Hello,

We make small farm machinery and sell it from our catalogue to growers' co-operatives and spraying contractors. Many of them work terraces and wet fields where a tractor can't go. We want to add a battery-powered multirotor drone that sprays fertiliser and pesticide, and expect to sell 2,000 a year.

It should carry 10 litres and weigh 16.5 kg dry with batteries. It must run on the packs we already stock: two in series for 44.4 V, each 88 x 180 x 72 mm, 16 Ah and 1.95 kg. Loaded hover should take no more than 4 kW. For gusts it needs a pull of at least 1.8 times its loaded weight. It should empty the tank within four minutes through our 110-02 flat-fan tips, at up to 3.5 bar.

One person takes it to the field in a pickup. Packed, with nothing taken off, it must fit a space 1 m square and 600 mm high, and nothing may swing loose on a farm track. A clumsy landing at three times its loaded weight must not bend it, and whatever hangs down must survive a 20 N knock. It gets wet with chemicals and is hosed down after work. A contractor should be able to change a damaged arm with hand tools.

Our aim is a works cost of about €1,700 without batteries. We have an assembly hall and a small machine shop. Around us are firms for sheet metal, castings, forgings, plastics, rubber, composites, springs, extrusions, circuit boards, printing and plating.

Kind regards

---

## What has to be lifted

The target is 16.5 kg dry plus 10 kg of liquid. My list of pieces comes to an estimated 18.4 kg dry, so I size for 28.4 kg.

| Case | Working | Load |
|---|---|---|
| Hover, six rotors | 28.4 x 9.81 / 6 | 46 N each |
| Full pull | 46 x (6,200 / 4,300 rpm)² | 96 N each |
| Hard landing, four legs | 3 x 28.4 x 9.81 / 4 | 209 N each |

The hover speed of 4,300 rpm is an estimate to be tested.

## How many rotors

| Layout | Result | Verdict |
|---|---|---|
| Four, 610 mm propellers | √(6/4) = 1.22 times the power, about 4.9 kW | over the 4 kW limit |
| Four, 750 mm propellers | power recovers, but each motor needs about 1.8 times the torque | larger motor, and arms loaded 1.5 times as much |
| Six, 610 mm propellers | about 4.0 kW | chosen |
| Eight, 610 mm propellers | rotor circle grows to 917 mm radius | two more drives, and it won't pack |

With six rotors 702 mm from the centre, neighbouring blade tips clear by 702 - 610 = 92 mm.

The ideal power is 46.4^1.5 / √(2 x 1.225 x 0.292) = 374 W a rotor. With a propeller efficiency of 0.65 that is 575 W at the shaft. Six of them at 0.86 for motor and controller draw 4.0 kW, or 90 A.

## Packing into one metre

Folding the arms down would keep the plan small. But the nozzles hang 261 mm below the arm axis, and would swing in to 139 mm from the middle, against the tank's underside. So the arms fold sideways, all the same way, through 120°, and lie along the sides of a hexagon.

That settles the pivot's radius. A folded outer arm must fit between two pivots, which are as far apart as their radius. Rotor offset and pod need (702 - r) + 47 mm, so r must exceed 375 mm. The hinge reaches 44 mm past its pivot, so r must stay under 456 mm to fit 1 m. I choose 400 mm.

Packed with the blades laid back, the aircraft measures about 890 by 870 mm. It is 520 mm high to the blade screws.

## A hinge that lets the wires through

A pin on the arm's axis would cross the wires. I put it 24 mm to the side, which leaves a 26 mm bore. At full pull the hinge carries 96 x 0.302 = 29 N m, and a side pin alone would rattle. A half-round tongue on the fixed half therefore receives the moving half, and a threaded collar wedges the two together on a slope of 1 in 12. Its 5 mm of spare travel takes up 0.8 mm on the diameter. A spring ball clicks into the collar's flutes and keeps it from backing off.

The harness lies in a loose coil on each side of the hinge. It has 55 mm of slack, of which a fold draws 34 mm.

A swinging clip holds each folded arm. With its pod the outer arm weighs about 1 kg, so 1 g pulls at the clip with 9.81 x 300 / 108 = 27 N.

The clips alone should hold to about 1.5 g, and they leave the unlocked collars and the rotors free. So seven travel straps must come in the box; they aren't in the model yet. A lashing strap, 25 mm wide and 3.5 m long, goes round all the hinges and pods at arm height. Drawn to 100 N, it bends about 24° over each pod and presses it inward with 2 x 100 x sin 12° = 42 N, which is worth another 4 g. Six short hook-and-loop straps each bind a collar to the two blades above it, and so hold the rotor too.

## Arms screwed in from above

The inner arm is an octagonal extrusion, 34 mm across flats with a 1.5 mm wall. A round tube could roll in its seat and tilt the rotor. The octagon is drawn up into a V by three M4 screws, reached with only the canopy off. At the outermost screw hole full pull gives 96 x 530 / 1,100 mm³ = 46 MPa, even if the hub's mouth gives no support.

The outer arm is a bought carbon tube, 30 x 1.5 mm, bonded into the hinge and clamped in the pod. A rivet at each end sets the rotor upright.

The hub could be a stack of carbon plates with clamps, but that means cutting and fitting many pieces for every aircraft. The cost aim decides for one moulding in glass-filled nylon, with all six seats in it.

## The drive pod

Hover needs 575 W / 450 rad/s = 1.3 N m. The 150 rpm/V outrunner is rated at 1.4 N m and peaks at 3 N m. That leaves little continuous margin, but it drives the propeller directly and needs no reducer. The margin is under a tenth and rests on an estimated speed, so the windings' temperature in loaded hover has to be measured, and a larger motor chosen if they overheat.

Lift passes from blade holder to bell, shaft head, circlip and the lower of two 6900 bearings, then through the motor base and four screws into the pod. The speed controller sits in the finned pod, so only two power wires and a signal lead run through each arm.

A blade pulls about 2.1 kN at 6,200 rpm. Its pivot is therefore held both below and above, between an 8 mm holder and a 3 mm cap.

## Liquid, batteries and legs

The tank hangs between the four legs, with the batteries on its top. They slide out to the rear. A well below them checks the sloshing and gives the straps room.

Blow moulding would make the tank faster, but I don't expect 2,000 a year to repay its dearer mould. Rotational moulding also takes the brass inserts directly. They scatter, so whatever bolts to them has oversize holes or slots.

Four 02 tips pass about 3.4 l/min at 3.5 bar. The bought diaphragm pump gives 5 l/min, and 29 W of hydraulic power from its 60 W motor. The tips hang on rods under the two side and two rear rotors.

The legs are 20 x 1 mm tube, splayed 20°. A hard landing bends them at the socket's mouth with 209 N x 125 mm, or 97 MPa, if all four share it. On one skid that doubles to 193 MPa, and a single leg would see 387 MPa, while 6061-T6 yields at about 275 MPa. So the tubes need a thicker wall, still to be worked out.

## Materials and processes

| Pieces | Material | Process and what it asks |
|---|---|---|
| Hub, hinges, collars, clips, leg and rod fittings | PA6-GF30 | moulded with draft and even walls; fits reamed or turned |
| Blades | PA6-GF30 | moulded, eye reamed |
| Canopy, lower cover | ASA | moulded; radial slots allow for shrinkage |
| Tank | HDPE | rotationally moulded, mouths cut open |
| Pod housing | aluminium A380 | die-cast, then machined at its seats |
| Motor base, bell | aluminium 6061-T6 | turned, with critical seats in one chucking |
| Holder; cap | aluminium 6061-T6 | laser-cut at 8 mm; stamped at 3 mm |
| Battery plate, pump bracket | aluminium 5052-H32 | laser-cut flat |
| Inner arms | aluminium 6063-T6 | extruded, sawn, drilled |
| Legs, skids, rods | aluminium 6061-T6 | sawn tube, cross-drilled |
| Hangers, bungs, arm seals | EPDM | pressed |

Batteries, motor windings and magnets, electronics, pump, nozzles, hose fittings and fasteners are bought.

## Power

Each battery lead and plug carries 90 A in hover; the plugs are rated for 180 A. A board in the hub feeds each pod through its own 60 A fuse, soldered beside the pod's socket, so a short stops one rotor only.

## Building and mending it

Pods and arms are built and wired on the bench. The arms go into the hub, then the board and electronics, the lower cover, legs and skids. Tank, rods and hoses follow, then canopy, propellers and batteries. To change an arm, one takes off the canopy, lifts the controller plate to reach the arm's plugs, frees its leads and hose, takes out three screws and pulls the arm out sideways.

## Check against the brief

| Target | Verdict |
|---|---|
| 10 litres | estimated 11.4 litres to the brim; to be tested by filling |
| 16.5 kg dry | missed: about 18.4 kg |
| 44.4 V, stocked packs | voltage and size met: 2 x 22.2 = 44.4 V, with room for two packs of 88 x 180 x 72 mm; the model takes them as 25C packs, which give 16 x 25 = 400 A against the 270 A of full pull, but your letter doesn't state that rating, so I must ask you to confirm it |
| 4 kW hover | missed by the sum, and still to be tested; 4.01 kW for the drives alone leaves no margin, and spraying adds the pump's 60 W, which makes 4.07 kW |
| 1.8 times weight | to be tested; about 2.1 expected |
| Empty in 4 minutes | to be tested; 2.9 expected |
| 1 m square, 600 mm high | met: 890 x 870 x 520 mm |
| Loaded by one person | not shown: 18.4 kg, with its middle about 440 mm from the lifter; where to grip it has to be worked out and tried |
| Nothing loose on a track | to be tested on a rough track with the travel straps on; clips and lashing strap should hold the arms to 1.5 + 4 = 5.5 g, and the short straps hold collars and rotors |
| Landing at three times weight | missed by the sum if one leg takes it all: 387 MPa against about 275 MPa; the leg tube needs a thicker wall, and then a test with the moulded sockets |
| 20 N knock | to be tested at the rod's joints, the outlet elbow and its guard; the drop rod sees 20 MPa |
| Chemicals and hosing | to be tested; seals and stainless fasteners serve it |
| Arm changed with hand tools | met: canopy, controller plate and the arm's three screws all come out from above |
| €1,700 | not costed; every piece and bought unit has to be priced before release; the one-piece hub, rotational tank and stamped caps serve it |

These weak spots remain:

- The excess mass uses up the power margin. The pieces must lose 18.4 - 16.5 = 1.9 kg plus whatever the missing fuses, the thicker leg tubes and the elbow's guard add, the six arms and pods first, which brings the drives' hover down to 4.0 x (26.5 / 28.4)^1.5 = 3.6 kW, or 3.7 kW with the pump, to be measured in flight. How much each can give has to be worked out, and lighter materials may strain the cost aim.
- A rough track can exceed what the clips hold, and the unlocked collars and the rotors can move, so the aircraft may travel only with all seven straps on.
- The nozzles follow the rotors, with gaps of 351, 702 and 351 mm across the track, so even cover depends on flying height.
- The outlet elbow is only 52 mm above the ground and the pump 64 mm, and stubble can catch them. That could tip the aircraft or spill pesticide, so a smooth guard under tank and pump must shield both and their hoses. Its mass, its fixing to the tank's spare inserts and its reach to the pressure hose, 175 mm from the middle, have to be worked out.
- No single fuse cuts the main supply, because it would stop all six rotors at once. But a short in the battery leads does that too and can start a fire, so each plus lead needs a fuse right behind its battery socket. It must carry full pull, 90 x (6,200 / 4,300)³ = 270 A, and blow only in a short, against the full 12 x 4.2 = 50.4 V. The packs' short-circuit current has to be worked out, and so has the room for a sealed holder, with only 44 mm between socket and lower cover.

The model that follows still lacks the lighter pieces, the thicker leg tubes, the travel straps, the two main fuses, the 5 A fuses of pump and regulator, and the elbow's guard. I can't release it for building before all of these are drawn, and no aircraft should be delivered without its straps.

design.py (build123d, millimetres) builds the pieces and their assembly, and ends with product, the parts list, where each made piece names the folder of its shop programs. Part 1 of 4:

FILE: design.py
"""Six-rotor crop sprayer with a 10 litre tank and folding arms. The tail faces -y."""

import functools
import math

from build123d import *


# ---- Skeleton
ARM_Z = 448
ARM_ANGLES = range(0, 360, 60)
ROTOR_R = 702
ROTOR_ANGLES = (-87, -11, 12, 10, 55, -18)
SPRAY_ARMS = (0, 3, 4, 5)
DRAFT, CAST_DRAFT = 0.6, 1.5
CLEAR = {2.5: 2.9, 3: 3.4, 4: 4.5, 5: 5.5}
PILOT = {2.9: 2.3, 4.2: 3.3}
INSERT_HOLE = 5.06  # at the root of the knurl of an M4 heat-set insert
DRILL_POINT = 118

# ---- Hub, about the plane of the arm axes
HUB_R, HUB_HALF, HUB_WALL, HUB_DECK, RIB = 200, 23, 2.3, 2.4, 1.6
SOCKET_HALF, CHANNEL_HALF = 41, 20
HUB_WAIST, HUB_NOSE = (166, 72), (46, 202)
WELL_R, WELL_HOLE, WIRE_NOTCH, LEAD_HOLE, NOSE_NOTCH = 77.5, 64, (22, -11), 18, (32, 5)
CROSS_RIBS, LADDER_RIBS = (98, 124, 148, 172), (111, 136, 160, 184)
# An arm is drawn up into a V under the ladder. Bridges pass beneath it where the ladder is open, so both mould in the line of draw
FLOOR_BRIDGES, BRIDGE_W, SEAT_PLAY, FLOOR_PLAY = (88, 117.5, 154, 180), 4, 0.1, 0.6
BAY_END = 180
ARM_BOLTS = (98, 136, 172)
CANOPY_POST_R, CANOPY_POST_H, POST_GRIP, PLATE_GRIP = 194, 31, 15, 10
PLATE_POSTS = [(x, y) for x in (-62, 62) for y in (-36, 36)]
BOARD_POSTS = [(x, y) for x in (-47, 47) for y in (-27, 27)]
COVER_POSTS = [(x, y) for x in (-28, 28) for y in (-BAY_END, BAY_END)]
GROMMETS, GROMMET_HOLE, MAIN_LEAD_D, MAIN_LEAD_PITCH = [(-18, 0), (18, 0), (0, -66)], 25, 8.5, 9.4
BOARD_Z, BOARD_D, BOARD_T = -17, 120, 3.2
POD_SOCKET_R, AUX_SOCKET_R, AUX_ANGLES, LEAD_PITCH, LEAD_PAD_HOLE = 40, 53, (258, 282), 18, 6.5
POD_FUSE_R, POD_FUSE = 24, (12, 8, 5)  # between the battery leads' pads and the pod sockets
PIN_PITCH, PIN_HOLE, AUX_PIN_PITCH, AUX_PIN_HOLE = 7.2, 4.5, 5, 1.9  # XT60 and XT30
PLATE_SIZE, PLATE_T, PLATE_HOLE_X = (148, 90), 1.5, 50
RECEIVER_Y, REGULATOR_Y, PUCK_Y, PUCK_Z, PEDESTAL_D = 33, -156, 145, 36, 34

# ---- Canopy and lower cover
CANOPY_Z, CANOPY_H, CANOPY_R, CANOPY_WALL = 422, 96, 230, 2
CANOPY_FACE_HALF, CANOPY_WAIST, CANOPY_NOSE = 52, (194, 90), (52, 228)
CANOPY_DRAFT, ROOF_SLOPE, CANOPY_EDGE = 1.5, 4.5, 5
SCREW_SLOT, LEG_POST_HOLE = 6, 11
COVER_Z, COVER_WALL = 410, 2
GASKET_T, GASKET_FITTED, GASKET_W = 4, 2.7, 6
COVER_H = CANOPY_Z - COVER_Z - GASKET_FITTED
PANEL_Z, PANEL_SCREW_X, PANEL_WIRE_HOLE = 37, 27, 8
FRAME_DEPTH, WINDOW, WINDOW_T = 13, (68, 67), 1.5
CAMERA_PANEL, CAMERA_PANEL_T = (92, 64), 3
VENT_Y, VENT_HOLE = 185, 20

# ---- Arms; the hinge's sizes run from its pivot
INNER_AF, INNER_WALL, INNER_START, INNER_LENGTH = 34, 1.5, 80, 300
OUTER_D, OUTER_WALL, OUTER_START, OUTER_LENGTH = 30, 1.5, 21, 240
RIVET_D, RIVET_HOLE, RIVET_GRIP, TIP_RIVET, POD_RIVET = 4, 4.1, 4.5, 32, -60
RIVET_SEAT = OUTER_D / 2 - OUTER_WALL + RIVET_GRIP
ARM_NUT_D, ARM_NUT_HEAD, ARM_NUT_LENGTH, DRAIN_R, DRAIN_D = 6, 7.6, 12, 255, 3
RING_D, RING_LENGTH, RING_FLANGE = 50, 43, (24.5, 28.5)
FOLD_R, FOLD_Y, FOLD_ANGLE = 400, 24, 120
ROOT_START, ROOT_AF, ROOT_CROWN, ROOT_RIVETS, ROOT_BAND = -84, 40, 0.2, (-68, -32), 7
ROOT_PLAY, ROOT_LAND = 0.4, 3
ROOT_FLOOR = INNER_START + INNER_LENGTH - FOLD_R
LUG_HALF, LUG_END, KNUCKLE_HALF, KNUCKLE_D, PIVOT_D = 20, 8.5, 11, 16, 6
SLEEVE_D, SLEEVE_END = 34, 82
TONGUE_END, TONGUE_LIP, TONGUE_PLAY, HINGE_BORE = 44, 4.5, 0.1, 26
PAD_START, PAD_R, STOP_Y, STOP_END, KNUCKLE_CORE = 9, 19.9, 19.5, 19, (13.6, 18)
TIP_BORE = OUTER_D + 0.15  # with the bond line for the carbon tube
COLLAR_START, COLLAR_LENGTH, COLLAR_RIBS = 14, 50, 24
# The collar wedges on a 1 in 12 taper, and can run 5 mm past its place: 0.8 mm on the diameter for scatter and wear
CONE_START, CONE_END_R, CONE_SLOPE, TAKE_UP = 23, 19.4, 1 / 12, 5
LOCK_D, LOCK_PITCH, LOCK_THREAD, LOCK_TURNS = 38, 3, (50, 65), 10.25
DETENT_X, DETENT_ANGLE, DETENT_FLUTES, DETENT_DEPTH = 18, 45, 12, 0.5
PLUNGER_D, PLUNGER_LENGTH, PLUNGER_BALL, PLUNGER_STROKE = 5, 6, 4, 1
PLUNGER_FLANGE_D, PLUNGER_FLANGE_H = 5.6, 1  # the flange lies on the tip's pad and takes the ball's push
DETENT_R = PAD_R + PLUNGER_FLANGE_H
CLIP_AT, CLIP_SWING, CLIP_GRIP, CLIP_H, CLIP_W, EAR_T = (-49, 33), 82, 108, 9, 14, 4
CLIP_EYE_D, CLIP_STALK, CLIP_KNEE, CLIP_BARB = 24, 12, 35, 2
CLIP_CONE_D, CLIP_CONE_H, CLIP_CONE_ANGLE, CLIP_LIFT, CLIP_HOLE = 20, 5, 30, 0.5, 7.5
# DIN 2093 A14 and C16 disc springs: outside, bore, thickness and fitted height
CLIP_SPRING, BLADE_SPRING = (14, 7.2, 0.8, 0.88), (16, 8.2, 0.4, 0.65)
RUBBER_STRETCH = 0.8
# The harness of a pod: diameter and place of plus, minus and throttle in their braided sleeve
HARNESS, BRAID_D, HARNESS_Z, BUNG_T = [(3.6, 2.3, 1), (3.6, -2.3, 1), (2, 0, -2.8)], 10, -3, 8
INNER_COIL, OUTER_COIL = (184, 10, 90, 1.5), (448, 8, 85, 2)  # start, radius, pitch and turns
HANGER_R, HANGER_W, HOSE_DROP, COUPLER_R = (300, 548), 8, 37, 604

# ---- Pod and motor, about the rotor's axis at the height of the arm's
POD_D, POD_TOP, POD_BOTTOM, POD_WALL, POD_DECK, POD_COVER_T = 80, 15, -18, 2.4, 3, 3
CLAMP_D, CLAMP_END, CLAMP_SCREWS, CLAMP_SCREW_Z, CLAMP_SEAT = 35, -88, (-79, -65), -20.5, 7
CLAMP_BORE, CAST_STOCK, GATE_FLAT = OUTER_D + 0.12, 0.5, POD_D / 2 - 0.2
POD_FINS = [side * angle for side in (-1, 1) for angle in (*range(38, 76, 7), *range(107, 144, 7))]
POD_GASKET, LENS_GASKET = (1.5, 1.2), (1.5, 1)  # thickness as cut and as fitted
POD_FLOOR, POD_COVER_D, POD_GASKET_BORE = POD_BOTTOM - POD_GASKET[1], POD_D - 1, 72
TUBE_STOP = FOLD_R + OUTER_START + OUTER_LENGTH - ROTOR_R
POD_WIRE_HOLE, SHAFT_HOLE, PHASE_HOLE, PHASE_LEAD_D = 20, 19, 6, 3.6  # 12 AWG phase leads
PHASE_R, PHASE_ANGLES = 22.5, (-22, 0, 22)
POD_COVER_SCREWS = [(x, y) for x in (-23, 23) for y in (-23, 23)]
MOTOR_SCREWS = [(x, y) for x in (-16, 16) for y in (-16, 16)]
LAMP_X, LAMP_Z, LAMP_SCREW_Y, LENS, LAMP_BOARD = 41, -7, 15, (38, 16, 5), (20, 10, 1)
BASE_D, BASE_T, BASE_TUBE_D, BASE_H = 58, 5, 28, 22.5
MOTOR_PILOT, PILOT_H = BASE_D + 0.1, 4.4
BASE_RING, BASE_GROOVE = (55, 1.5), (55.7, 1.2, 2)  # O-ring; floor, start and width of its groove
BEARING_BORE, BEARING_D, BEARING_W, BEARING_GAP = 10, 22, 6, 9  # 6900
BEARING_SPAN, BEARING_SEAT = 2 * BEARING_W + BEARING_GAP, BEARING_D - 0.02  # the seat is still tight 60 K warmer
# Bore, outside and length. The inner spacer backs the upper inner ring when the shaft goes in, and is short enough to leave the preload on the balls
OUTER_SPACER, INNER_SPACER = (SHAFT_HOLE, BEARING_D - 0.2, BEARING_GAP), (BEARING_BORE + 0.2, 13, BEARING_GAP - 0.15)
WAVE_SPRING = (12.6, 10, 0.2, 0.6)  # outside, bore, thickness and fitted height over bearings of full width and without play
STATOR_D, STATOR_H, STATOR_Z, SLOTS, POLES = 62, 15, 23.5, 24, 28
BELL_D, BELL_TOP, BELL_RIM, BELL_HUB, CAN_BORE, CAN_H = 76, 46, 2, 7, 69, 26
SHAFT_HEAD, SHAFT_PILOT, SHAFT_LENGTH = (13, 1.5), (8, 7), 33.5
HOLDER_T, HOLDER_GAP, HOLDER_CAP_T, HOLDER_SCREW_Y = 8, 12, 3, 11
BLADE_PIVOT, BLADE_SHIM_T, BLADE_WASHER_T, BUSH_D = 28, 1, 1.5, 8
BLADE_SEAT = HOLDER_T + 2 * BLADE_SPRING[-1] + BLADE_SHIM_T
BLADE_ROOT_T, BLADE_ROOT_W, BLADE_TAB, BLADE_EYE = 6, 26, 5, BUSH_D + 0.1
BLADE_BOSS_D, BLADE_BOSS_T = 16, HOLDER_T + HOLDER_GAP - BLADE_WASHER_T - BLADE_SEAT
# 24 x 8 inch propeller: place along the blade, leading edge, trailing edge, thickness, pitch angle
BLADE_ROWS = [(5, 12, -12, 5.4, 0), (16, 12.4, -12.8, 5.6, 1), (28, 13.4, -16, 5.8, 8), (44, 15.5, -23, 5.4, 16), (64, 18, -29, 4.5, 19), (92, 18, -28.5, 4.2, 15.5),
              (130, 16.5, -25, 3.7, 11.5), (175, 14, -20.5, 3.1, 9), (220, 11, -16, 2.5, 7.5), (255, 8, -12, 2, 6.5), (277, 3, -9, 1.5, 6)]
BLADE_LAND = 0.9
HOLDER_PLAN, HOLDER_CORNER = [(-39, -9.5), (0, -19), (39, -9.5), (39, 9.5), (0, 19), (-39, 9.5)], 9

# ---- Landing gear; places run down the leg from its top
LEG_X, LEG_Y, LEG_SPLAY, LEG_D, TUBE_WALL = 136, 72, 20, 20, 1
LEG_START, LEG_LENGTH, LEG_BOLTS, LEG_SOCKET_END, FITTING_D = 12, 386, (34, 380), 48, 27
LEG_BORE, BOLT_SEAT = LEG_D + 0.1, 14
LEG_SCREWS, LEG_FLANGE, LEG_FLANGE_X = [(x, y) for x in (-38, 12) for y in (-20, 20)], (68, 58, 4.5), -13
LEG_POST_D, GUSSET_Y, GUSSET_T = 10.4, 11, 3.4
CUSHION_D, CUSHION_LENGTH, CUSHION_END, SKID_LENGTH = 42, 140, 10, 530
SKID_AT = (COVER_Z - CUSHION_D / 2) / math.cos(math.radians(LEG_SPLAY))
TEE_RUN, TEE_BRANCH = 56, 50
TANK_CLAMP_AT, TANK_CLAMP_H, TANK_CLAMP_REACH, TANK_SCREW_Y, TANK_FOOT_T = 165, 22, 44, 19, 4
PINCH_X, PINCH_HALF = 17.5, 6
ROD_D, ROD_LENGTH, ROD_START, ROD_PIN, ROD_MOUNT_H, ROD_SCREW_Y, ROD_FLANGE_T = 18, 180, 5, 10, 25, 21, 4.4
CLINCH_HOLE = 5.4  # M4 self-clinching nut

# ---- Tank. A facet is a point on it, the heading of its normal and the rise of its normal; each is mirrored in x
TANK_WALL, TANK_EDGE, TANK_BLEND = 2.6, 10, 3
TANK_TOP, TANK_BELT, TANK_HALF, TANK_REAR, TURRET_TOP, SUMP_Z = 268, 165, 174, -158, 316, 114
TANK_BELLY = [((0, 0, TANK_TOP), 0, 90), ((TANK_HALF, 0, TANK_BELT), 0, 14), ((0, TANK_REAR, 0), -90, 0), ((TANK_HALF, -116, TANK_BELT), -45, 12),
              ((TANK_HALF, 112, TANK_BELT), 52, 18), ((0, 187, TANK_BELT), 90, -1), ((TANK_HALF, 0, TANK_BELT), 0, -76), ((0, 0, 130), 0, -90)]
TANK_TURRET = [((0, 0, TURRET_TOP), 0, 90), ((66, 0, TURRET_TOP), 0, 9), ((0, 136, TURRET_TOP), -90, 22), ((0, 262, TURRET_TOP), 90, 2),
               ((66, 226, TURRET_TOP), 45, 6), ((0, 264, 240), 90, -45), ((0, 0, 150), 0, -90)]
TANK_KEEL = [((0, 0, 170), 0, 90), ((48, 0, SUMP_Z), 0, -40), ((0, 158, SUMP_Z), 90, -35), ((0, 60, SUMP_Z), -90, -82), ((0, -110, 0), -90, 0), ((0, 0, SUMP_Z), 0, -90),
             ((0, 182, 0), 90, 0)]
# A well under the battery plate takes the straps, checks the sloshing and leaves room for 10 litres and some air; it drains through the keel
TANK_WELL = [((0, 0, 300), 0, 90), ((88, 0, TANK_TOP), 0, -3), ((0, 72, TANK_TOP), 90, -3), ((0, -120, TANK_TOP), -90, -3), ((0, 0, 202), 0, -90)]
WELL_RIM, WELL_DRAIN, RIM_NOTCH = 6, 8, (18, 8)
LEVEL_MARKS = (199, 226, 256)  # 6, 8 and 10 litres
FILLER_Y, FILLER_D, FILLER_HOLE = 198, 90, 76
OUTLET_Y, OUTLET_D, OUTLET_HOLE, SUMP_BOSS = 124, 42, 25, (54, 2)
NECK_H, NECK_BEAD, CAP_DEPTH, CAP_WALL, CAP_PLAY, CAP_RELIEF, RELIEF_STEP = 20, 0.8, 20, 3, 0.8, 7, 0.3
NECK_PITCH, NECK_TURNS, THREAD_START, THREAD_DEPTH, THREAD_W = 6, 1, 4.5, 2, 3  # buttress thread
SEAL_T, SEAL_W, SEAL_SQUEEZE = 3, 8, 0.4
CAP_Z = NECK_H + SEAL_T - SEAL_SQUEEZE - CAP_DEPTH
CAP_BOSS_TOP = CAP_DEPTH + 9
PORT_D, PORT_PITCH = 13.16, 1.337  # G1/4
INSERT_D, INSERT_LENGTH, INSERT_FOOT = 6, 8, (7, 2.5)
TANK_CLEAR, TRAY_SLOT = 5.2, 7.5  # room round the M4 screws for the scatter of the tank's inserts
TRAY_T, TRAY_HALF, TRAY_ENDS = 2, 100, (-150, 102)
TRAY_SCREWS = [(x, y) for x in (-70, 70) for y in (-139, 90)]
SPARE_INSERTS = [(side * x, z) for side in (-1, 1) for x, z in ((42, 250), (66, 250), (110, 174))]
BELLY_INSERTS = [(side * x, y) for side in (-1, 1) for x, y in ((105, -18), (105, 38), (155, -18), (155, 38))]
WING_RECESS, WING_RECESS_AT, TAIL_RECESS, TAIL_RECESS_AT = (62, 56, 3), (104, -68), (30, 34, 3), (48, -128)
KEEL_INSERT_X, KEEL_INSERT_AT, KEEL_RECESS, KEEL_RECESS_AT, TURRET_INSERTS_AT = 45, 108, (56, 55, 6), 64, (50, 68)
BATTERY, BATTERY_Y, STRAP_Y, STRAP_W, STRAP_T = (88, 180, 72), -42, (-90, 6), 20, 1.2
PAD, PAD_T, PAD_CORNER = (86, 180), 1, 4
PUMP_Z, PUMP_STAND, PUMP_PORT, BRACKET_T = 89, 28, 30, 4
BRACKET_SCREWS, PUMP_SCREWS = [(x, z) for x in (-16, 16) for z in (60, 86)], [(x, z) for x in (-32, 32) for z in (26, 44)]
HOSE_D, SUCTION_D, FITTING_REACH, ELBOW_H, ELBOW_REACH, SENSOR_LENGTH = 8, 12, 20, 17.5, 30, 62
LOW_TEE, LOW_TEE_HEADING, LOW_COUPLER, HIGH_TEE_R, HIGH_TEE_Z = (203, -100, 176), 230, (-186, -124, 188), 200, 392
MAIN_PLUG, MAIN_PLUG_LENGTH, MAIN_PIN_PITCH = (168, -134, 338), 56, 18


# ---- Geometry shared by the pieces

def tan(angle):
    return math.tan(math.radians(angle))


def polar_xy(radius, angle, side=0):
    """The point at that radius along a heading, and side to the left of it."""
    point = Vector(radius, side).rotate(Axis.Z, angle)
    return point.X, point.Y


def level(z, down=False):
    return Plane((0, 0, z), x_dir=(1, 0, 0), z_dir=(0, 0, -1 if down else 1))


def outline(points, plane=Plane.XY, radius=0, inset=0):
    with BuildSketch(plane) as flat:
        clockwise = sum(Vector(a).cross(Vector(b)).Z for a, b in zip(points, [*points[1:], points[0]])) < 0
        Polygon(*(points[::-1] if clockwise else points), align=None)
        if inset:
            offset(amount=-inset, kind=Kind.INTERSECTION)
        if radius:
            fillet(flat.vertices(), radius)
    return flat.sketch


def oblong(width, height, plane=Plane.XY, radius=0, at=(0, 0)):
    return outline([(at[0] + x * width / 2, at[1] + y * height / 2) for x, y in ((-1, -1), (1, -1), (1, 1), (-1, 1))], plane, radius)


def octagon_corners(across_flats):
    return [polar_xy(across_flats / 2, angle, across_flats / 2 * tan(22.5)) for angle in range(0, 360, 45)]


def octagon(across_flats, plane=Plane.XY):
    return outline(octagon_corners(across_flats), plane)


def drafted(sketch, height, draft=DRAFT, both=False, mode=Mode.ADD):
    """Extrusion that narrows away from its sketch, on one side or both."""
    plane = Plane(sketch.face())
    solid = plane.location * Solid.extrude_taper(plane.location.inverse() * sketch.face(), (0, 0, height), draft)
    add([solid, solid.mirror(plane)] if both else solid, mode=mode)


def tapered(points, start, end, draft=DRAFT, mode=Mode.ADD):
    """A polygon that narrows on its way from one height to another."""
    loft([outline(points, level(start)), outline(points, level(end), inset=abs(end - start) * tan(draft))], ruled=True, mode=mode)


def turned(profile, axis=Axis.Z, mode=Mode.ADD):
    """Revolves points (radius, place along the axis)."""
    frame = Plane(axis.position, z_dir=axis.direction)
    revolve(outline(profile, Plane(axis.position, x_dir=frame.x_dir, z_dir=-frame.y_dir)), axis, mode=mode)


def round_bar(d, start, end, draft=0):
    """A round from start to end, d across at its start, narrowing by the draft."""
    way = Vector(end) - Vector(start)
    plane = Plane(start, z_dir=way)
    return Solid.make_cone(d / 2, d / 2 - way.length * tan(draft), way.length, plane) if draft else Solid.make_cylinder(d / 2, way.length, plane)


def boss(d, start, end, draft=0):
    add(round_bar(d, start, end, draft))


def bore(d, start, end, draft=0):
    add(round_bar(d, start, end, draft), mode=Mode.SUBTRACT)


def bosses(d, points, z0, z1, draft=0, mode=Mode.ADD):
    add([round_bar(d, (x, y, z0), (x, y, z1), draft) for x, y in points], mode=mode)


def bores(d, points, z0, z1, draft=0):
    bosses(d, points, z0, z1, draft, Mode.SUBTRACT)


def drilled(d, mouth, way, depth):
    """A blind hole that ends in the drill's point."""
    turned([(0, 0), (d / 2, 0), (d / 2, depth), (0, depth + d / 2 / tan(DRILL_POINT / 2))], Axis(mouth, way), Mode.SUBTRACT)


def lead_in(d, mouth, way, size=0.6):
    bore(d + 2 * size, mouth, Vector(mouth) + Vector(way) * (size + 0.5), 45)


def radial_slots(length, width, points, z0, z1):
    """Slots that point at the middle of their pattern: they centre a piece however much a moulding shrinks."""
    middle = sum(map(Vector, points), Vector()) / len(points)
    with BuildSketch(level(z0)) as slots:
        for x, y in points:
            with Locations((x, y)):
                SlotOverall(length, width, rotation=math.degrees(math.atan2(y - middle.Y, x - middle.X)))
    extrude(slots.sketch, z1 - z0, mode=Mode.SUBTRACT)


def holes_at(seats, d, depth):
    """A hole square into each seat, whose z points outward."""
    add([seat * round_bar(d, (0, 0, 1), (0, 0, -depth)) for seat in seats], mode=Mode.SUBTRACT)


CENTRE = [(0, 0)]


# ---- Hub, canopy and covers

def body_plan(reach, face_half, waist, nose):
    """The plan of hub and canopy: six arm faces, a waist beside each side arm, and a flat nose and tail."""
    quarter = [(reach, face_half), waist, polar_xy(reach, 60, -face_half), polar_xy(reach, 60, SOCKET_HALF), nose]
    half = quarter + [(-x, y) for x, y in reversed(quarter)]
    return half + [(-x, -y) for x, y in half]


HUB_PLAN = body_plan(HUB_R, SOCKET_HALF, HUB_WAIST, HUB_NOSE)
CANOPY_PLAN = body_plan(CANOPY_R, CANOPY_FACE_HALF, CANOPY_WAIST, CANOPY_NOSE)
LEG_POSTS = [(sx * (LEG_X + x), sy * LEG_Y + y) for sx in (-1, 1) for sy in (-1, 1) for x, y in LEG_SCREWS]
ARM_BOLT_POINTS = [polar_xy(r, angle) for angle in ARM_ANGLES for r in ARM_BOLTS]
CANOPY_POSTS = [polar_xy(CANOPY_POST_R, angle) for angle in ARM_ANGLES]
POST_FOOT = COVER_Z + COVER_WALL - ARM_Z
WELL_FLOOR = HUB_DECK - HUB_HALF
LEAD_HOLES = [(0, side * GROMMETS[2][1]) for side in (-1, 1)]


def well_plan(apothem, plane):
    return outline([polar_xy(apothem, angle, apothem * tan(30)) for angle in ARM_ANGLES], plane)


def hub_ribs():
    """Centre lines of one quarter's ribs: a ladder on each side of an arm, a web over the leg, and a wall across the bay."""
    lines = []
    for angle in ARM_ANGLES[:2]:
        lines += [(polar_xy(WELL_R, angle, v), polar_xy(HUB_R, angle, v)) for v in (-SOCKET_HALF, -CHANNEL_HALF, CHANNEL_HALF, SOCKET_HALF)]
        lines += [(polar_xy(r, angle, -SOCKET_HALF), polar_xy(r, angle, SOCKET_HALF)) for r in CROSS_RIBS]
    first, inner, outer, _ = CROSS_RIBS
    far = LEG_Y + LEG_SCREWS[-1][1]
    lines += [((first, first * tan(30)), (inner, LEG_Y)), ((inner, LEG_Y), HUB_WAIST), ((outer, far), (HUB_WAIST[0], far)),
              ((-3, BAY_END), ((BAY_END - 2 * SOCKET_HALF) * tan(30), BAY_END)), (COVER_POSTS[-1], (COVER_POSTS[-1][0], HUB_NOSE[1]))]
    for x, y in ((first, first * tan(30)), (inner, far), (outer, far)):
        lines += [((x, SOCKET_HALF), (x, y)), ((x, y), polar_xy(polar_xy(x, -60, y)[0], 60, -SOCKET_HALF))]
    return [(Vector(start), Vector(end) - Vector(start)) for start, end in lines]


def hub_cells():
    """Corners of the pockets between one quarter's ribs, at their mouths."""
    ribs = [oblong(way.length + RIB / 3, RIB, Plane(start + way / 2, x_dir=way, z_dir=(0, 0, 1))).face() for start, way in hub_ribs()]
    inside = outline(HUB_PLAN, inset=HUB_WALL + HUB_HALF * tan(DRAFT)) & oblong(2 * HUB_R + 4, 2 * HUB_R, at=(HUB_R, HUB_R))
    cells = inside - [well_plan(WELL_R + HUB_WALL, Plane.XY).face(), *ribs]
    beside_arms = [cell for cell in cells.faces() if all(abs(cell.center().rotate(Axis.Z, -angle).Y) > CHANNEL_HALF for angle in ARM_ANGLES)]
    return [[(edge @ 0) for edge in cell.outer_wire().order_edges() if edge.length > 1] for cell in beside_arms if cell.area > 40]


def hub_pocket(corners):
    """A drafted pocket down to the deck."""
    return loft([outline(corners, level(HUB_DECK / 2), inset=HUB_HALF * tan(DRAFT)), outline(corners, level(HUB_HALF))], ruled=True)


CHANNEL_W, CHANNEL_START = 2 * CHANNEL_HALF - RIB - 2 * HUB_HALF * tan(DRAFT), INNER_START - 0.2


def arm_vee(r, flat, flank, side=1):
    """Section of the V over an arm, or under it, standing off its flat and its two flanks."""
    height, reach = INNER_AF / 2 + flat, (INNER_AF / 2 + flank) * math.sqrt(2)
    return outline([(-reach, 0), (reach, 0), (reach - height, side * height), (height - reach, side * height)], Plane.YZ.offset(r))


def arm_seat():
    """The room under the ladder, with its lead-in."""
    with BuildPart() as seat:
        loft([arm_vee(r, flare, flare + SEAT_PLAY) for r, flare in ((WELL_R, 0), (HUB_R - 1.5, 0), (HUB_R + 1.5, 2))], ruled=True)
        split(bisect_by=Plane((CHANNEL_START, 0, 0), z_dir=(1, 0, -tan(DRAFT))))
    return seat.part


def arm_ladder():
    """Rungs, spine and screw bosses over an arm, with a skin where the rotor's moment bears."""
    rungs = [*sorted(CROSS_RIBS + LADDER_RIBS), HUB_R]
    root, span = 2 * CHANNEL_HALF - CHANNEL_W, 2 * CHANNEL_HALF
    with BuildPart() as ladder:
        for r, width in [*((r, root) for r in rungs[:-1]), (INNER_START, 2 * BRIDGE_W - 2), (HUB_R, 2 * BRIDGE_W)]:
            drafted(oblong(width, span, at=(r, 0)), HUB_HALF)
        for start, end in zip(rungs, rungs[1:]):
            if not any(start < r < end for r in FLOOR_BRIDGES):
                drafted(oblong(end - start, root, at=((start + end) / 2, 0)), HUB_HALF)
        for start, end in (rungs[:2], rungs[-2:]):
            extrude(arm_vee(start, HUB_DECK, HUB_DECK), end - start)
        bosses(10, [(r, 0) for r in ARM_BOLTS], 0, HUB_HALF, DRAFT)
        bores(CLEAR[4], [(r, 0) for r in ARM_BOLTS], INNER_AF / 2, HUB_HALF, -DRAFT)
        add(arm_seat(), mode=Mode.SUBTRACT)
    return ladder.part


def floor_bridges():
    last = FLOOR_BRIDGES[-1]
    with BuildPart() as bridges:
        for r in FLOOR_BRIDGES:
            drafted(oblong(BRIDGE_W, 2 * CHANNEL_HALF, level(0, down=True), at=(r, 0)), HUB_HALF)
        loft([arm_vee(r, play, play, -1) for r, play in ((WELL_R, FLOOR_PLAY), (last, FLOOR_PLAY), (last + 3, FLOOR_PLAY + 1.5))], ruled=True, mode=Mode.SUBTRACT)
    return bridges.part


def wire_notch():
    width, floor = WIRE_NOTCH
    with BuildPart() as notch:
        drafted(oblong(8, width, level(floor), at=(INNER_START - 3.8, 0)), HUB_HALF - floor, -DRAFT)
    return notch.part


def arm_socket():
    """The room for an inner arm, which stops on the wall of the well."""
    length = HUB_R + 1 - CHANNEL_START
    with BuildPart() as socket:
        drafted(oblong(length, CHANNEL_W, at=(CHANNEL_START + length / 2, 0)), HUB_HALF, -DRAFT, both=True)
        add([arm_ladder(), floor_bridges()], mode=Mode.SUBTRACT)
        add(wire_notch())
    return socket.part


def hub_well():
    with BuildPart() as well:
        drafted(well_plan(WELL_R, level(HUB_HALF, down=True)), HUB_HALF - WELL_FLOOR)
        bores(8, PLATE_POSTS, HUB_HALF, WELL_FLOOR, -DRAFT)
    return well.part


def make_hub(machined=True):
    def quarter(points):
        return [(x, y) for x, y in points if x > 0 and y > -1]

    pockets, socket = [hub_pocket(corners) for corners in hub_cells()], arm_socket()
    with BuildPart() as hub:
        drafted(outline(HUB_PLAN), HUB_HALF)
        add(pockets, mode=Mode.SUBTRACT)
        mirror(about=Plane.XY)
        add(hub_well(), mode=Mode.SUBTRACT)
        bosses(9.2, quarter(LEG_POSTS + COVER_POSTS), 0, HUB_HALF, DRAFT)
        add([Rot(0, 0, angle) * socket for angle in ARM_ANGLES[:2]], mode=Mode.SUBTRACT)
        bosses(10, quarter(CANOPY_POSTS), INNER_AF / 2 + 1, CANOPY_POST_H, DRAFT)
        drafted(oblong(NOSE_NOTCH[0], 12, level(HUB_HALF, down=True), at=(0, -HUB_NOSE[1])), NOSE_NOTCH[1], 20, mode=Mode.SUBTRACT)
        for end in (BOARD_Z, BOARD_Z - PLATE_GRIP):
            bosses(7, quarter(BOARD_POSTS), WELL_FLOOR, end, 2)
        for posts, d, foot, hole in ((LEG_POSTS, LEG_POST_D, COVER_Z - ARM_Z, INSERT_HOLE), (COVER_POSTS, 9.5, POST_FOOT, PILOT[4.2])):
            bosses(d, quarter(posts), 0, foot, DRAFT)
            bores(hole, quarter(posts), foot, POST_FOOT + POST_GRIP, DRAFT)
            bores(6, quarter(posts), HUB_HALF, POST_FOOT + POST_GRIP, DRAFT)
        bores(INSERT_HOLE, quarter(CANOPY_POSTS), CANOPY_POST_H, INNER_AF / 2 + HUB_DECK, DRAFT)
        bores(PILOT[2.9], quarter(PLATE_POSTS), HUB_HALF, HUB_HALF - PLATE_GRIP, DRAFT)
        bores(5, quarter(PLATE_POSTS), -HUB_HALF, HUB_HALF - PLATE_GRIP, DRAFT)
        bores(PILOT[2.9], quarter(BOARD_POSTS), BOARD_Z, BOARD_Z - PLATE_GRIP, DRAFT)
        bores(WELL_HOLE, CENTRE, -HUB_HALF, WELL_FLOOR, 3)
        if machined:
            bores(LEAD_HOLE, LEAD_HOLES[:1], -HUB_HALF, WELL_FLOOR)
        Box(2 * HUB_R, 2 * HUB_R, 2 * HUB_R, align=(Align.MIN, Align.MIN, Align.CENTER), mode=Mode.INTERSECT)
        mirror(about=Plane.XZ)
        mirror(about=Plane.YZ)
        bosses(PEDESTAL_D, [(0, PUCK_Y)], 0, PUCK_Z, 1)  # lifts the compass away from the power leads
        bores(PEDESTAL_D - 4, [(0, PUCK_Y)], -HUB_DECK, PUCK_Z - 2, 1)
    return hub.part


@functools.cache
def canopy_body(inset=0.0):
    """The canopy's skin, or what lies inset inside it: faceted walls under a roof that falls to nose and tail."""
    with BuildPart() as body:
        drafted(outline(CANOPY_PLAN, inset=inset), CANOPY_H + 5, CANOPY_DRAFT)
        for side in (-1, 1):
            split(bisect_by=Plane((0, 0, CANOPY_H - inset), z_dir=(0, side * tan(ROOF_SLOPE), 1)), keep=Keep.BOTTOM)
        fillet([edge for edge in body.edges() if edge.center().Z > 1], CANOPY_EDGE - inset)
    return body.part


def arm_notches():
    radius = RING_D / 2 + 0.4
    with BuildPart() as notch:
        with BuildSketch(Plane.YZ.offset(CANOPY_R - 8)):
            with BuildLine():
                arch = CenterArc((0, ARM_Z - CANOPY_Z), radius, 2, 176)
                Polyline(arch @ 1, (-radius - 1, 0), (radius + 1, 0), arch @ 0)
            make_face()
        extrude(amount=12)
    return [Rot(0, 0, angle) * notch.part for angle in ARM_ANGLES]


# Faces of the canopy that carry something, z pointing outward
TAIL_FACE = Pos(0, PANEL_Z * tan(CANOPY_DRAFT) - CANOPY_NOSE[1], PANEL_Z) * Rot(90 - CANOPY_DRAFT, 0, 0)
NOSE_FACE = Rot(0, 0, 180) * TAIL_FACE
VENT_FACE = Pos(0, VENT_Y, CANOPY_H - VENT_Y * tan(ROOF_SLOPE)) * Rot(-ROOF_SLOPE, 0, 0)
PANEL_SCREWS = [(-PANEL_SCREW_X, 0), (PANEL_SCREW_X, 0)]
CANOPY_HOLES = [(VENT_FACE, VENT_HOLE), *((face, PANEL_WIRE_HOLE) for face in (TAIL_FACE, NOSE_FACE)),
                *((face * Pos(x, y), CLEAR[3]) for face in (TAIL_FACE, NOSE_FACE) for x, y in PANEL_SCREWS)]
CANOPY_SEAT = ARM_Z + CANOPY_POST_H - CANOPY_Z


def make_canopy(machined=True):
    with BuildPart() as canopy:
        add(canopy_body())
        with BuildPart(mode=Mode.SUBTRACT):
            add(canopy_body(CANOPY_WALL))
            bosses(10 + 2 * CANOPY_WALL, CANOPY_POSTS, CANOPY_SEAT, CANOPY_H, -CANOPY_DRAFT, Mode.SUBTRACT)
        bores(10, CANOPY_POSTS, CANOPY_SEAT + CANOPY_WALL, CANOPY_H + 1, -CANOPY_DRAFT)  # screw wells
        radial_slots(SCREW_SLOT, CLEAR[4], CANOPY_POSTS, CANOPY_SEAT, CANOPY_SEAT + CANOPY_WALL)
        add(arm_notches(), mode=Mode.SUBTRACT)
        if machined:
            add([place * round_bar(d, (0, 0, 1), (0, 0, -4)) for place, d in CANOPY_HOLES], mode=Mode.SUBTRACT)
    return canopy.part


def cover_dish(inset):
    """The dished middle of the lower cover, inset from its outside."""
    with BuildPart() as dish:
        loft([outline(CANOPY_PLAN, level(inset), 4, 16 + inset / 2), outline(CANOPY_PLAN, level(COVER_H), 4, 5 + 1.5 * inset)], ruled=True)
    return dish.part


def make_lower_cover():
    with BuildPart() as cover:
        extrude(outline(CANOPY_PLAN, level(COVER_H - COVER_WALL), CANOPY_EDGE), COVER_WALL)
        add(cover_dish(0))
        add(cover_dish(COVER_WALL), mode=Mode.SUBTRACT)
        radial_slots(SCREW_SLOT, CLEAR[4] + 0.3, COVER_POSTS, 0, COVER_WALL)
        bores(LEG_POST_HOLE, LEG_POSTS, 0, COVER_WALL)  # the legs bear on the hub's posts, not on the cover
        bores(GROMMET_HOLE, GROMMETS, 0, COVER_WALL)
    return cover.part


def make_cover_gasket():
    with BuildPart() as gasket:
        extrude(outline(CANOPY_PLAN, radius=CANOPY_EDGE), GASKET_T)
        extrude(outline(CANOPY_PLAN, radius=CANOPY_EDGE, inset=GASKET_W), GASKET_T, mode=Mode.SUBTRACT)
    return gasket.part


def tail_frame_body(inset):
    width, height = WINDOW[0] / 2 + 3 - inset, WINDOW[1] / 2 + 2.5 - inset
    with BuildPart() as body:
        foot = [(-width - 10, -height - 1), (width + 10, -height - 1), (width + 3, height + 1), (-width - 3, height + 1)]
        loft([outline(foot, radius=2), oblong(2 * width, 2 * height, level(FRAME_DEPTH - 1.7 * inset), 2)], ruled=True)
    return body.part


def make_tail_frame():
    with BuildPart() as frame:
        add(tail_frame_body(0))
        add(tail_frame_body(2), mode=Mode.SUBTRACT)
        bosses(6.5, PANEL_SCREWS, FRAME_DEPTH - 3, 0, 1)
        bores(PILOT[2.9], PANEL_SCREWS, 0, 9, DRAFT)
        extrude(oblong(WINDOW[0] + 0.4, WINDOW[1] + 0.4, level(FRAME_DEPTH), 2), -WINDOW_T, mode=Mode.SUBTRACT)
        extrude(oblong(42, 54, radius=3), FRAME_DEPTH, mode=Mode.SUBTRACT)
    return frame.part


def make_tail_window():
    with BuildPart() as window:
        extrude(oblong(*WINDOW, radius=2), WINDOW_T)
    return window.part


def make_camera_panel():
    with BuildPart() as panel:
        extrude(oblong(*CAMERA_PANEL, radius=8), CAMERA_PANEL_T)
        chamfer(panel.faces().sort_by(Axis.Z)[-1].edges(), 1.2)
        bores(CLEAR[3], PANEL_SCREWS, 0, CAMERA_PANEL_T, -1)
        bores(PANEL_WIRE_HOLE, CENTRE, 0, CAMERA_PANEL_T, -1)
    return panel.part


def make_controller_plate():
    with BuildPart() as plate:
        extrude(oblong(*PLATE_SIZE, radius=6), PLATE_T)
        bores(CLEAR[3], PLATE_POSTS, 0, PLATE_T)
        bores(18, [(-PLATE_HOLE_X, 0), (PLATE_HOLE_X, 0)], 0, PLATE_T)  # signal leads
    return plate.part


def make_power_board():
    with BuildPart() as board:
        bosses(BOARD_D, CENTRE, 0, BOARD_T)
        bores(3.2, BOARD_POSTS, 0, BOARD_T)
        bores(PIN_HOLE, [polar_xy(POD_SOCKET_R, angle, side * PIN_PITCH / 2) for angle in ARM_ANGLES for side in (-1, 1)], 0, BOARD_T)
        bores(AUX_PIN_HOLE, [polar_xy(AUX_SOCKET_R, angle, side * AUX_PIN_PITCH / 2) for angle in AUX_ANGLES for side in (-1, 1)], 0, BOARD_T)
        bores(LEAD_PAD_HOLE, [(x, side * LEAD_PITCH / 2) for x, _ in GROMMETS[:2] for side in (-1, 1)], 0, BOARD_T)
    return board.part


# ---- Arms and folding hinges

ARM_NUTS = [Pos(r - INNER_START, 0, INNER_AF / 2) for r in ARM_BOLTS]
ROOT_RIVET_SEATS = [Pos(x, 0, 0) * Rot(turn, 0, 0) * Pos(0, 0, ROOT_AF / 2) for turn in range(0, 360, 90) for x in ROOT_RIVETS]
INNER_RIVET_SEATS = [Pos(FOLD_R - INNER_START, 0, 0) * seat * Pos(0, 0, (INNER_AF - ROOT_AF) / 2) for seat in ROOT_RIVET_SEATS]
DRAIN_SEAT = Pos(DRAIN_R - INNER_START, 0, -INNER_AF / 2) * Rot(180, 0, 0)
TIP_RIVET_SEAT = Pos(TIP_RIVET, RIVET_SEAT, 0) * Rot(-90, 0, 0)
POD_RIVET_SEAT = Pos(POD_RIVET, 0, RIVET_SEAT)
DETENT_SEAT = Pos(DETENT_X, 0, 0) * Rot(-DETENT_ANGLE, 0, 0) * Pos(0, 0, DETENT_R)


def make_inner_arm():
    with BuildPart() as arm:
        extrude(octagon(INNER_AF, Plane.YZ), INNER_LENGTH)
        extrude(octagon(INNER_AF - 2 * INNER_WALL, Plane.YZ), INNER_LENGTH, mode=Mode.SUBTRACT)
        holes_at(ARM_NUTS, ARM_NUT_D, 2 * INNER_WALL)
        for seat in ARM_NUTS:
            lead_in(ARM_NUT_D, seat.position, (0, 0, -1), (ARM_NUT_HEAD - ARM_NUT_D) / 2)
        holes_at(INNER_RIVET_SEATS, RIVET_HOLE, 2 * INNER_WALL)
        holes_at([DRAIN_SEAT], DRAIN_D, 2 * INNER_WALL)
    return arm.part


def make_outer_arm():
    """Both rivet holes come from one jig, and set the rotor's axis parallel to the hinge pin."""
    with BuildPart() as arm:
        boss(OUTER_D, (OUTER_START, 0, 0), (OUTER_START + OUTER_LENGTH, 0, 0))
        bore(OUTER_D - 2 * OUTER_WALL, (OUTER_START, 0, 0), (OUTER_START + OUTER_LENGTH, 0, 0))
        holes_at([TIP_RIVET_SEAT, Pos(ROTOR_R - FOLD_R, 0, 0) * POD_RIVET_SEAT], RIVET_HOLE, 2 * RIVET_GRIP)
    return arm.part


def lead_holes(drop=0):
    """A bung is slit to these holes, so that it goes over the leads behind their plugs"""
    for d, x, y in HARNESS:
        bores(d, [(x, y + drop)], -BUNG_T, BUNG_T)


def make_arm_bung():
    """Shuts the inner arm toward the hub and anchors the harness"""
    with BuildPart() as bung:
        extrude(octagon(INNER_AF - 2 * INNER_WALL + RUBBER_STRETCH), BUNG_T)
        chamfer(bung.faces().sort_by(Axis.Z)[-1].edges(), 1)
        bores(INNER_AF - 11, CENTRE, BUNG_T, BUNG_T / 2, 5)
        lead_holes(HARNESS_Z)
    return bung.part


def make_pod_bung():
    """Shuts the pod toward the arm and anchors the harness"""
    stem, flange = (POD_WIRE_HOLE + RUBBER_STRETCH) / 2, OUTER_D / 2 - OUTER_WALL - 1
    with BuildPart() as bung:
        turned([(0, -2), (flange, -2), (flange, 0), (stem, 0), (stem - 0.2, 3.2), (stem - 1, 4), (0, 4)])
        lead_holes()
    return bung.part


def make_root_ring():
    (back, front), foot, top = RING_FLANGE, CANOPY_Z - ARM_Z, RING_D / 2 + 5
    lip = [(foot, back), (top, back), (top, front - (top - foot) * tan(CANOPY_DRAFT)), (foot, front)]
    with BuildPart() as ring:
        bosses(RING_D - 2, CENTRE, back, 0, DRAFT)
        bosses(RING_D - 2, CENTRE, back, RING_LENGTH, DRAFT)
        chamfer(ring.faces().sort_by(Axis.Z)[-1].edges(), 1.2)
        bosses(2.4, [polar_xy(RING_D / 2 - 1.2, angle) for angle in range(6, 360, 12)], back, RING_LENGTH - 2, 1)
        extrude(outline(lip, Plane.YZ), top, both=True)  # stands on the gasket and seals behind the canopy's notch
        extrude(octagon(INNER_AF - RUBBER_STRETCH), RING_LENGTH, mode=Mode.SUBTRACT)
    return ring.part


def folded(x, y):
    """Where a point of the outer arm lies once it is folded."""
    x, y = polar_xy(x, FOLD_ANGLE, y - FOLD_Y)
    return x, y + FOLD_Y


def cone_radius(x):
    return CONE_END_R + (TONGUE_END - x) * CONE_SLOPE


def throat_radius(x):
    """The tip's sleeve where it lies in the tongue, and shares its draft."""
    return SLEEVE_D / 2 - (TONGUE_END - x) * tan(DRAFT)


CONE_TOP_R = cone_radius(CONE_START)
TONGUE_LIPS = Plane((LUG_END, TONGUE_LIP, 0), z_dir=(-tan(DRAFT), -1, 0))
STOP_FACE = [folded(x, STOP_Y) for x in (PAD_START + 1.2, STOP_END)]
ROOT_CREST = CLIP_AT[1] + CLIP_EYE_D / 2


def knuckle_gap():
    """The room between the lugs of the hinge root, opening toward the tip."""
    back, side = KNUCKLE_D / 2 + 1, KNUCKLE_D / 2 + 2
    with BuildPart() as gap:
        drafted(oblong(2 * side, 2 * KNUCKLE_HALF + 0.3, Plane.YZ.offset(-back), at=(FOLD_Y, 0)), back + LUG_END, -DRAFT)
    return gap.part


def cradle_room():
    """The inside of the tongue: a half round with straight lips, into which the tip swings."""
    def section(x):
        with BuildSketch(Plane.YZ.offset(x)) as flat:
            with Locations((TONGUE_LIP / 2, 0)):
                SlotCenterToCenter(TONGUE_LIP, 2 * throat_radius(x) + TONGUE_PLAY)
        return flat.sketch

    with BuildPart() as room:
        loft([section(0), section(TONGUE_END)], ruled=True)
    return room.part


def root_wire_way():
    """Its mouth is flared for the harness."""
    radius = HINGE_BORE / 2
    with BuildPart() as way_:
        turned([(0, -4), (radius - 0.1, -4), (radius, -2), (radius + 0.4, -0.8), (radius + 1.2, 0), (0, 0)], Axis.X)
    return way_.part


def root_socket():
    """The drafted socket, with a parallel land under each row of rivets."""
    depth, seat = ROOT_FLOOR - ROOT_START, (INNER_AF + ROOT_PLAY) / 2
    land = [(ROOT_FLOOR, seat), (ROOT_START + 4, seat), (ROOT_START - 2, seat + 1.5), (ROOT_FLOOR, seat + 1.5)]
    with BuildPart() as socket:
        drafted(octagon(2 * seat + 0.1, Plane((ROOT_FLOOR, 0, 0), x_dir=(0, 1, 0), z_dir=(-1, 0, 0))), depth, -DRAFT)
        for turn in range(0, 360, 90):
            extrude(outline(land, Plane(Rot(turn, 0, 0))), ROOT_LAND / 2, both=True, mode=Mode.SUBTRACT)
        drafted(octagon(INNER_AF - 2 * INNER_WALL, Plane.YZ.offset(ROOT_FLOOR)), 8, 2)
        boss(HINGE_BORE + 0.4, (ROOT_FLOOR, 0, 0), (-4, 0, 0), 1)
    return socket.part


def lug_coring():
    """Pockets from above and below: a fan of ribs round the pivot, and an even wall behind the stop, over the knuckle and round wire way and tongue."""
    def fan(start, end, inner, outer):
        about_pivot = [polar_xy(r, angle, side) for r, angle, side in ((inner, start, 1), (outer, start, 1), (outer, end, -1), (inner, end, -1))]
        return [(x, y + FOLD_Y) for x, y in about_pivot]

    corners = [[(x0, y0), (x1, y0), (x1, y1), (x0, y1)] for x0, x1, y0, y1 in ((-9, -2.5, -19, -7), (-9, -2.5, -4.5, 1), (-0.5, 5.5, -19, -11))]
    before_pivot = [(-1, 13.5), (6, 13.5), (6, 20.5), (-1, 17.5)]
    with BuildPart() as coring:
        for cell in (fan(116, 146, 7.6, 21.5), fan(146, 180, 8, 20), fan(180, 214, 8, 19), fan(214, 256, 7.6, 21), before_pivot, *corners):
            tapered(cell, LUG_HALF, 1.3, 1)
        bore(HINGE_BORE + 5, (-30, 0, 0), (30, 0, 0))
        with BuildPart(mode=Mode.SUBTRACT):
            boss(2 * CONE_TOP_R, (-1, 0, 0), (LUG_END, 0, 0))
            split(bisect_by=Plane.XZ)
        extrude(octagon(ROOT_AF - 1, Plane.YZ.offset(-9.5)), -20, mode=Mode.SUBTRACT)
        drafted(oblong(25, 27, at=(0, FOLD_Y)), KNUCKLE_HALF + 5, 1, mode=Mode.SUBTRACT)
        drafted(oblong(60, 20.6, at=(0, 10)), KNUCKLE_HALF, 1, mode=Mode.SUBTRACT)
        mirror(about=Plane.XY)
    return coring.part


def root_section(across_flats, x):
    half, flat = across_flats / 2, across_flats / 2 * tan(22.5)
    crowned = [(flat, -half), (half - ROOT_CROWN, -flat), (half, 0), (half - ROOT_CROWN, flat), (flat, half)]
    return outline(crowned + [(-y, -z) for y, z in crowned], Plane.YZ.offset(x))


def make_hinge_root(machined=True):
    ear_x, ear_y = CLIP_AT
    lug_block = [(-11.5, -21.5), (LUG_END, -21.5), (LUG_END, FOLD_Y + 1), (4.5, FOLD_Y + 7), folded(PAD_START - 0.6, STOP_Y + 1.4), *STOP_FACE, (-8.5, STOP_FACE[1][1]),
                 (-10, ROOT_CREST), (-16, ROOT_CREST), (-22, ROOT_CREST - 7), (-22, 14), (-11.5, 3)]
    with BuildPart() as root:
        turned([(0, 4), (LUG_HALF - 1, 4), (CONE_TOP_R, LUG_END + 1), (CONE_TOP_R, CONE_START), (cone_radius(TONGUE_END - 0.6), TONGUE_END - 0.6), (CONE_END_R - 0.4, TONGUE_END), (0, TONGUE_END)], Axis.X)  # tongue
        split(bisect_by=TONGUE_LIPS)
        extrude(root_section(ROOT_AF, ROOT_START), -ROOT_START - 10)
        extrude(root_section(ROOT_AF + 1.6, ROOT_START), ROOT_BAND)
        drafted(outline(lug_block), LUG_HALF, both=True)
        drafted(oblong(CLIP_EYE_D, ear_y - 17, level(0, down=True), at=(ear_x, -(ear_y + 17) / 2)), EAR_T, 1)  # ear for the clip
        bosses(CLIP_EYE_D, [CLIP_AT], 0, -EAR_T, 1)
        bosses(CLIP_CONE_D, [CLIP_AT], 0, CLIP_CONE_H, CLIP_CONE_ANGLE)
        bosses(13, [(sum(ROOT_RIVETS) / 2, 0)], ROOT_AF / 2 - 1, ROOT_AF / 2 + 0.8, 10)
        for room in (root_socket(), knuckle_gap(), cradle_room(), root_wire_way(), lug_coring()):
            add(room, mode=Mode.SUBTRACT)
        for side in (-1, 1):
            bores(PIVOT_D - 0.6, [(0, FOLD_Y)], side * LUG_HALF, 0, DRAFT)
        for end in (-EAR_T, CLIP_CONE_H):
            bores(CLIP_HOLE, [CLIP_AT], 0, end, -1)
        if machined:
            bores(PIVOT_D, [(0, FOLD_Y)], -LUG_HALF, LUG_HALF)
            holes_at(ROOT_RIVET_SEATS, RIVET_HOLE, RIVET_GRIP)
    return root.part


def tip_wire_way():
    with BuildPart() as way_:
        turned([(0, 2), (HINGE_BORE / 2, 2), (OUTER_D / 2 - 1.1, PAD_START), (OUTER_D / 2 - 0.95, OUTER_START), (0, OUTER_START)], Axis.X)
    return way_.part


def tip_mouth():
    """Flared for the harness. The web of the knuckle is cored only at mid height, where the rotor's moment does not strain it."""
    radius, (height, reach) = HINGE_BORE / 2, KNUCKLE_CORE
    with BuildPart() as mouth:
        turned([(0, 0), (radius + 1.2, 0), (radius + 0.4, 0.8), (radius, 2), (0, 2)], Axis.X)
        loft([oblong(y, height - 2 * x * tan(1), Plane.YZ.offset(x), 1.5, (y / 2, 0)) for x, y in ((-KNUCKLE_D, reach + 0.3), (6, reach), (13, radius - 2))], ruled=True)
    return mouth.part

def tip_pad():
    """The tip's share of the cone, grooved to an even wall, with a flat for the folded stop and one for the rivet."""
    start, end, floor = TIP_RIVET - 5.5, TONGUE_END - 1, RIVET_SEAT - 0.4
    groove = [(cone_radius(start), start), (floor, start + 0.3), (floor, start + 3), (cone_radius(start + 3.3), start + 3.3)]
    with BuildPart() as pad:
        turned([(0, PAD_START - 0.3), (PAD_R, PAD_START + 0.3), (PAD_R, CONE_START - 0.3), (CONE_TOP_R, CONE_START), *groove, (cone_radius(end), end), (0, end + 0.6)], Axis.X)
        split(bisect_by=Plane((0, TONGUE_LIP + 1, 0), z_dir=(0, 1, 0)))
        for side in (-1, 1):
            split(bisect_by=level(side * (SLEEVE_D / 2 - 1.5), down=side > 0))
        for start, stop, y in ((0, STOP_END + 1.5, STOP_Y), (TIP_RIVET - 5, TIP_RIVET + 5, RIVET_SEAT)):
            drafted(oblong(stop - start, 10, at=((start + stop) / 2, y + 5)), 12, -DRAFT, both=True, mode=Mode.SUBTRACT)
    return pad.part


def make_hinge_tip(machined=True):
    sleeve, knuckle, (start, end) = SLEEVE_D / 2, KNUCKLE_D / 2, LOCK_THREAD
    with BuildPart() as tip:
        turned([(0, 0), (throat_radius(0) - 0.5, 0), (throat_radius(0.5), 0.5), (sleeve, TONGUE_END), (sleeve, start - 1), (LOCK_D / 2, start), (LOCK_D / 2, end), (sleeve, end + 1.5),
                (sleeve, SLEEVE_END - 0.5), (sleeve - 0.5, SLEEVE_END), (0, SLEEVE_END)], Axis.X)
        add(tip_pad())
        drafted(outline([(0.3, 10), (PAD_START + 1, 10), (PAD_START + 1, STOP_Y - 0.2), (knuckle + 0.4, STOP_Y - 0.2), (knuckle - 0.6, STOP_Y + 0.8), (knuckle - 0.6, FOLD_Y), (-3, FOLD_Y), (-3, FOLD_Y - knuckle + 0.8), (0.3, 15)]), KNUCKLE_HALF, both=True)
        for side in (-1, 1):
            bosses(KNUCKLE_D, [(0, FOLD_Y)], 0, side * KNUCKLE_HALF, DRAFT)
            bores(PIVOT_D - 0.6, [(0, FOLD_Y)], side * KNUCKLE_HALF, 0, DRAFT)
        drafted(oblong(KNUCKLE_D, 2, at=(0, FOLD_Y + knuckle + 0.8)), KNUCKLE_HALF + 1, -DRAFT, both=True, mode=Mode.SUBTRACT)  # flat for the gate
        add([tip_mouth(), tip_wire_way()], mode=Mode.SUBTRACT)
        lead_in(OUTER_D, (SLEEVE_END, 0, 0), (-1, 0, 0))
        if machined:
            bore(TIP_BORE, (SLEEVE_END, 0, 0), (OUTER_START, 0, 0))
            bores(PIVOT_D, [(0, FOLD_Y)], -LUG_HALF, LUG_HALF)
            holes_at([TIP_RIVET_SEAT], RIVET_HOLE, RIVET_GRIP)
            holes_at([DETENT_SEAT], PLUNGER_D, 10)
        else:
            bore(OUTER_D - 0.4, (SLEEVE_END, 0, 0), (OUTER_START, 0, 0), DRAFT)
    return tip.part


COLLAR_THREAD_START = TONGUE_END + TAKE_UP - COLLAR_START
COLLAR_MOUTH_R = CONE_TOP_R + 0.15
COLLAR_CONE = [(COLLAR_MOUTH_R, TONGUE_END - COLLAR_START - (COLLAR_MOUTH_R - CONE_END_R) / CONE_SLOPE), (cone_radius(TONGUE_END + TAKE_UP - 0.2), COLLAR_THREAD_START - 0.2)]
BALL_OUT = COLLAR_MOUTH_R + DETENT_DEPTH - DETENT_R


def make_lock_collar(machined=True):
    if machined:
        inside = [(COLLAR_MOUTH_R, 1.5), *COLLAR_CONE, (LOCK_D / 2, COLLAR_LENGTH)]
    else:
        inside = [(COLLAR_MOUTH_R - 0.15, 1.75), *((r - 0.3, z) for r, z in COLLAR_CONE), (LOCK_D / 2 - 1.8, COLLAR_THREAD_START), (LOCK_D / 2 - 2, COLLAR_LENGTH)]
    with BuildPart() as collar:
        turned([(COLLAR_MOUTH_R + 0.9, 0), *inside, (21.3, COLLAR_LENGTH), (21.85, COLLAR_LENGTH - 0.6), (22, 38), (22.6, 36), (23.5, 0)])
        bosses(2.4, [polar_xy(22.9, 360 * k / COLLAR_RIBS) for k in range(COLLAR_RIBS)], 0, 35, DRAFT)
        turned([(0, 0), (COLLAR_MOUTH_R + 0.9, 0), inside[0], (0, inside[0][1])], mode=Mode.SUBTRACT)  # ramp for the detent's ball
        flutes = [polar_xy(COLLAR_MOUTH_R + DETENT_DEPTH - 2.45, DETENT_ANGLE + 360 * k / DETENT_FLUTES) for k in range(DETENT_FLUTES)]
        bores(5, flutes, 0, DETENT_X - COLLAR_START + TAKE_UP + 1.5, DRAFT)
    return collar.part


def from_eye(x, y):
    """A point of the hinge as the clip sees it when swung out."""
    return polar_xy(x - CLIP_AT[0], 90 - FOLD_ANGLE, y - CLIP_AT[1])


JAW_X, JAW_Y = from_eye(*folded(CLIP_GRIP, 0))


def jaw_room():
    """The inside of the clip's jaw: a seat for the tube behind a narrower mouth, with a lead-in."""
    def section(y, grow):
        radius, mouth = OUTER_D / 2 + grow, OUTER_D / 2 - CLIP_BARB + grow
        throat = math.sqrt(radius**2 - mouth**2)
        with BuildSketch(Plane((JAW_X, y, 0), x_dir=(1, 0, 0), z_dir=(0, 1, 0))) as flat:
            with BuildLine():
                ThreePointArc((throat, mouth), (-radius, 0), (throat, -mouth))
                Polyline((throat, -mouth), (19, -mouth - 4.5), (19, mouth + 4.5), (throat, mouth))
            make_face()
        return flat.sketch

    with BuildPart() as room:
        loft([section(JAW_Y - CLIP_W / 2 - 1, 0), section(JAW_Y + 42, 0.6)], ruled=True)
    return room.part
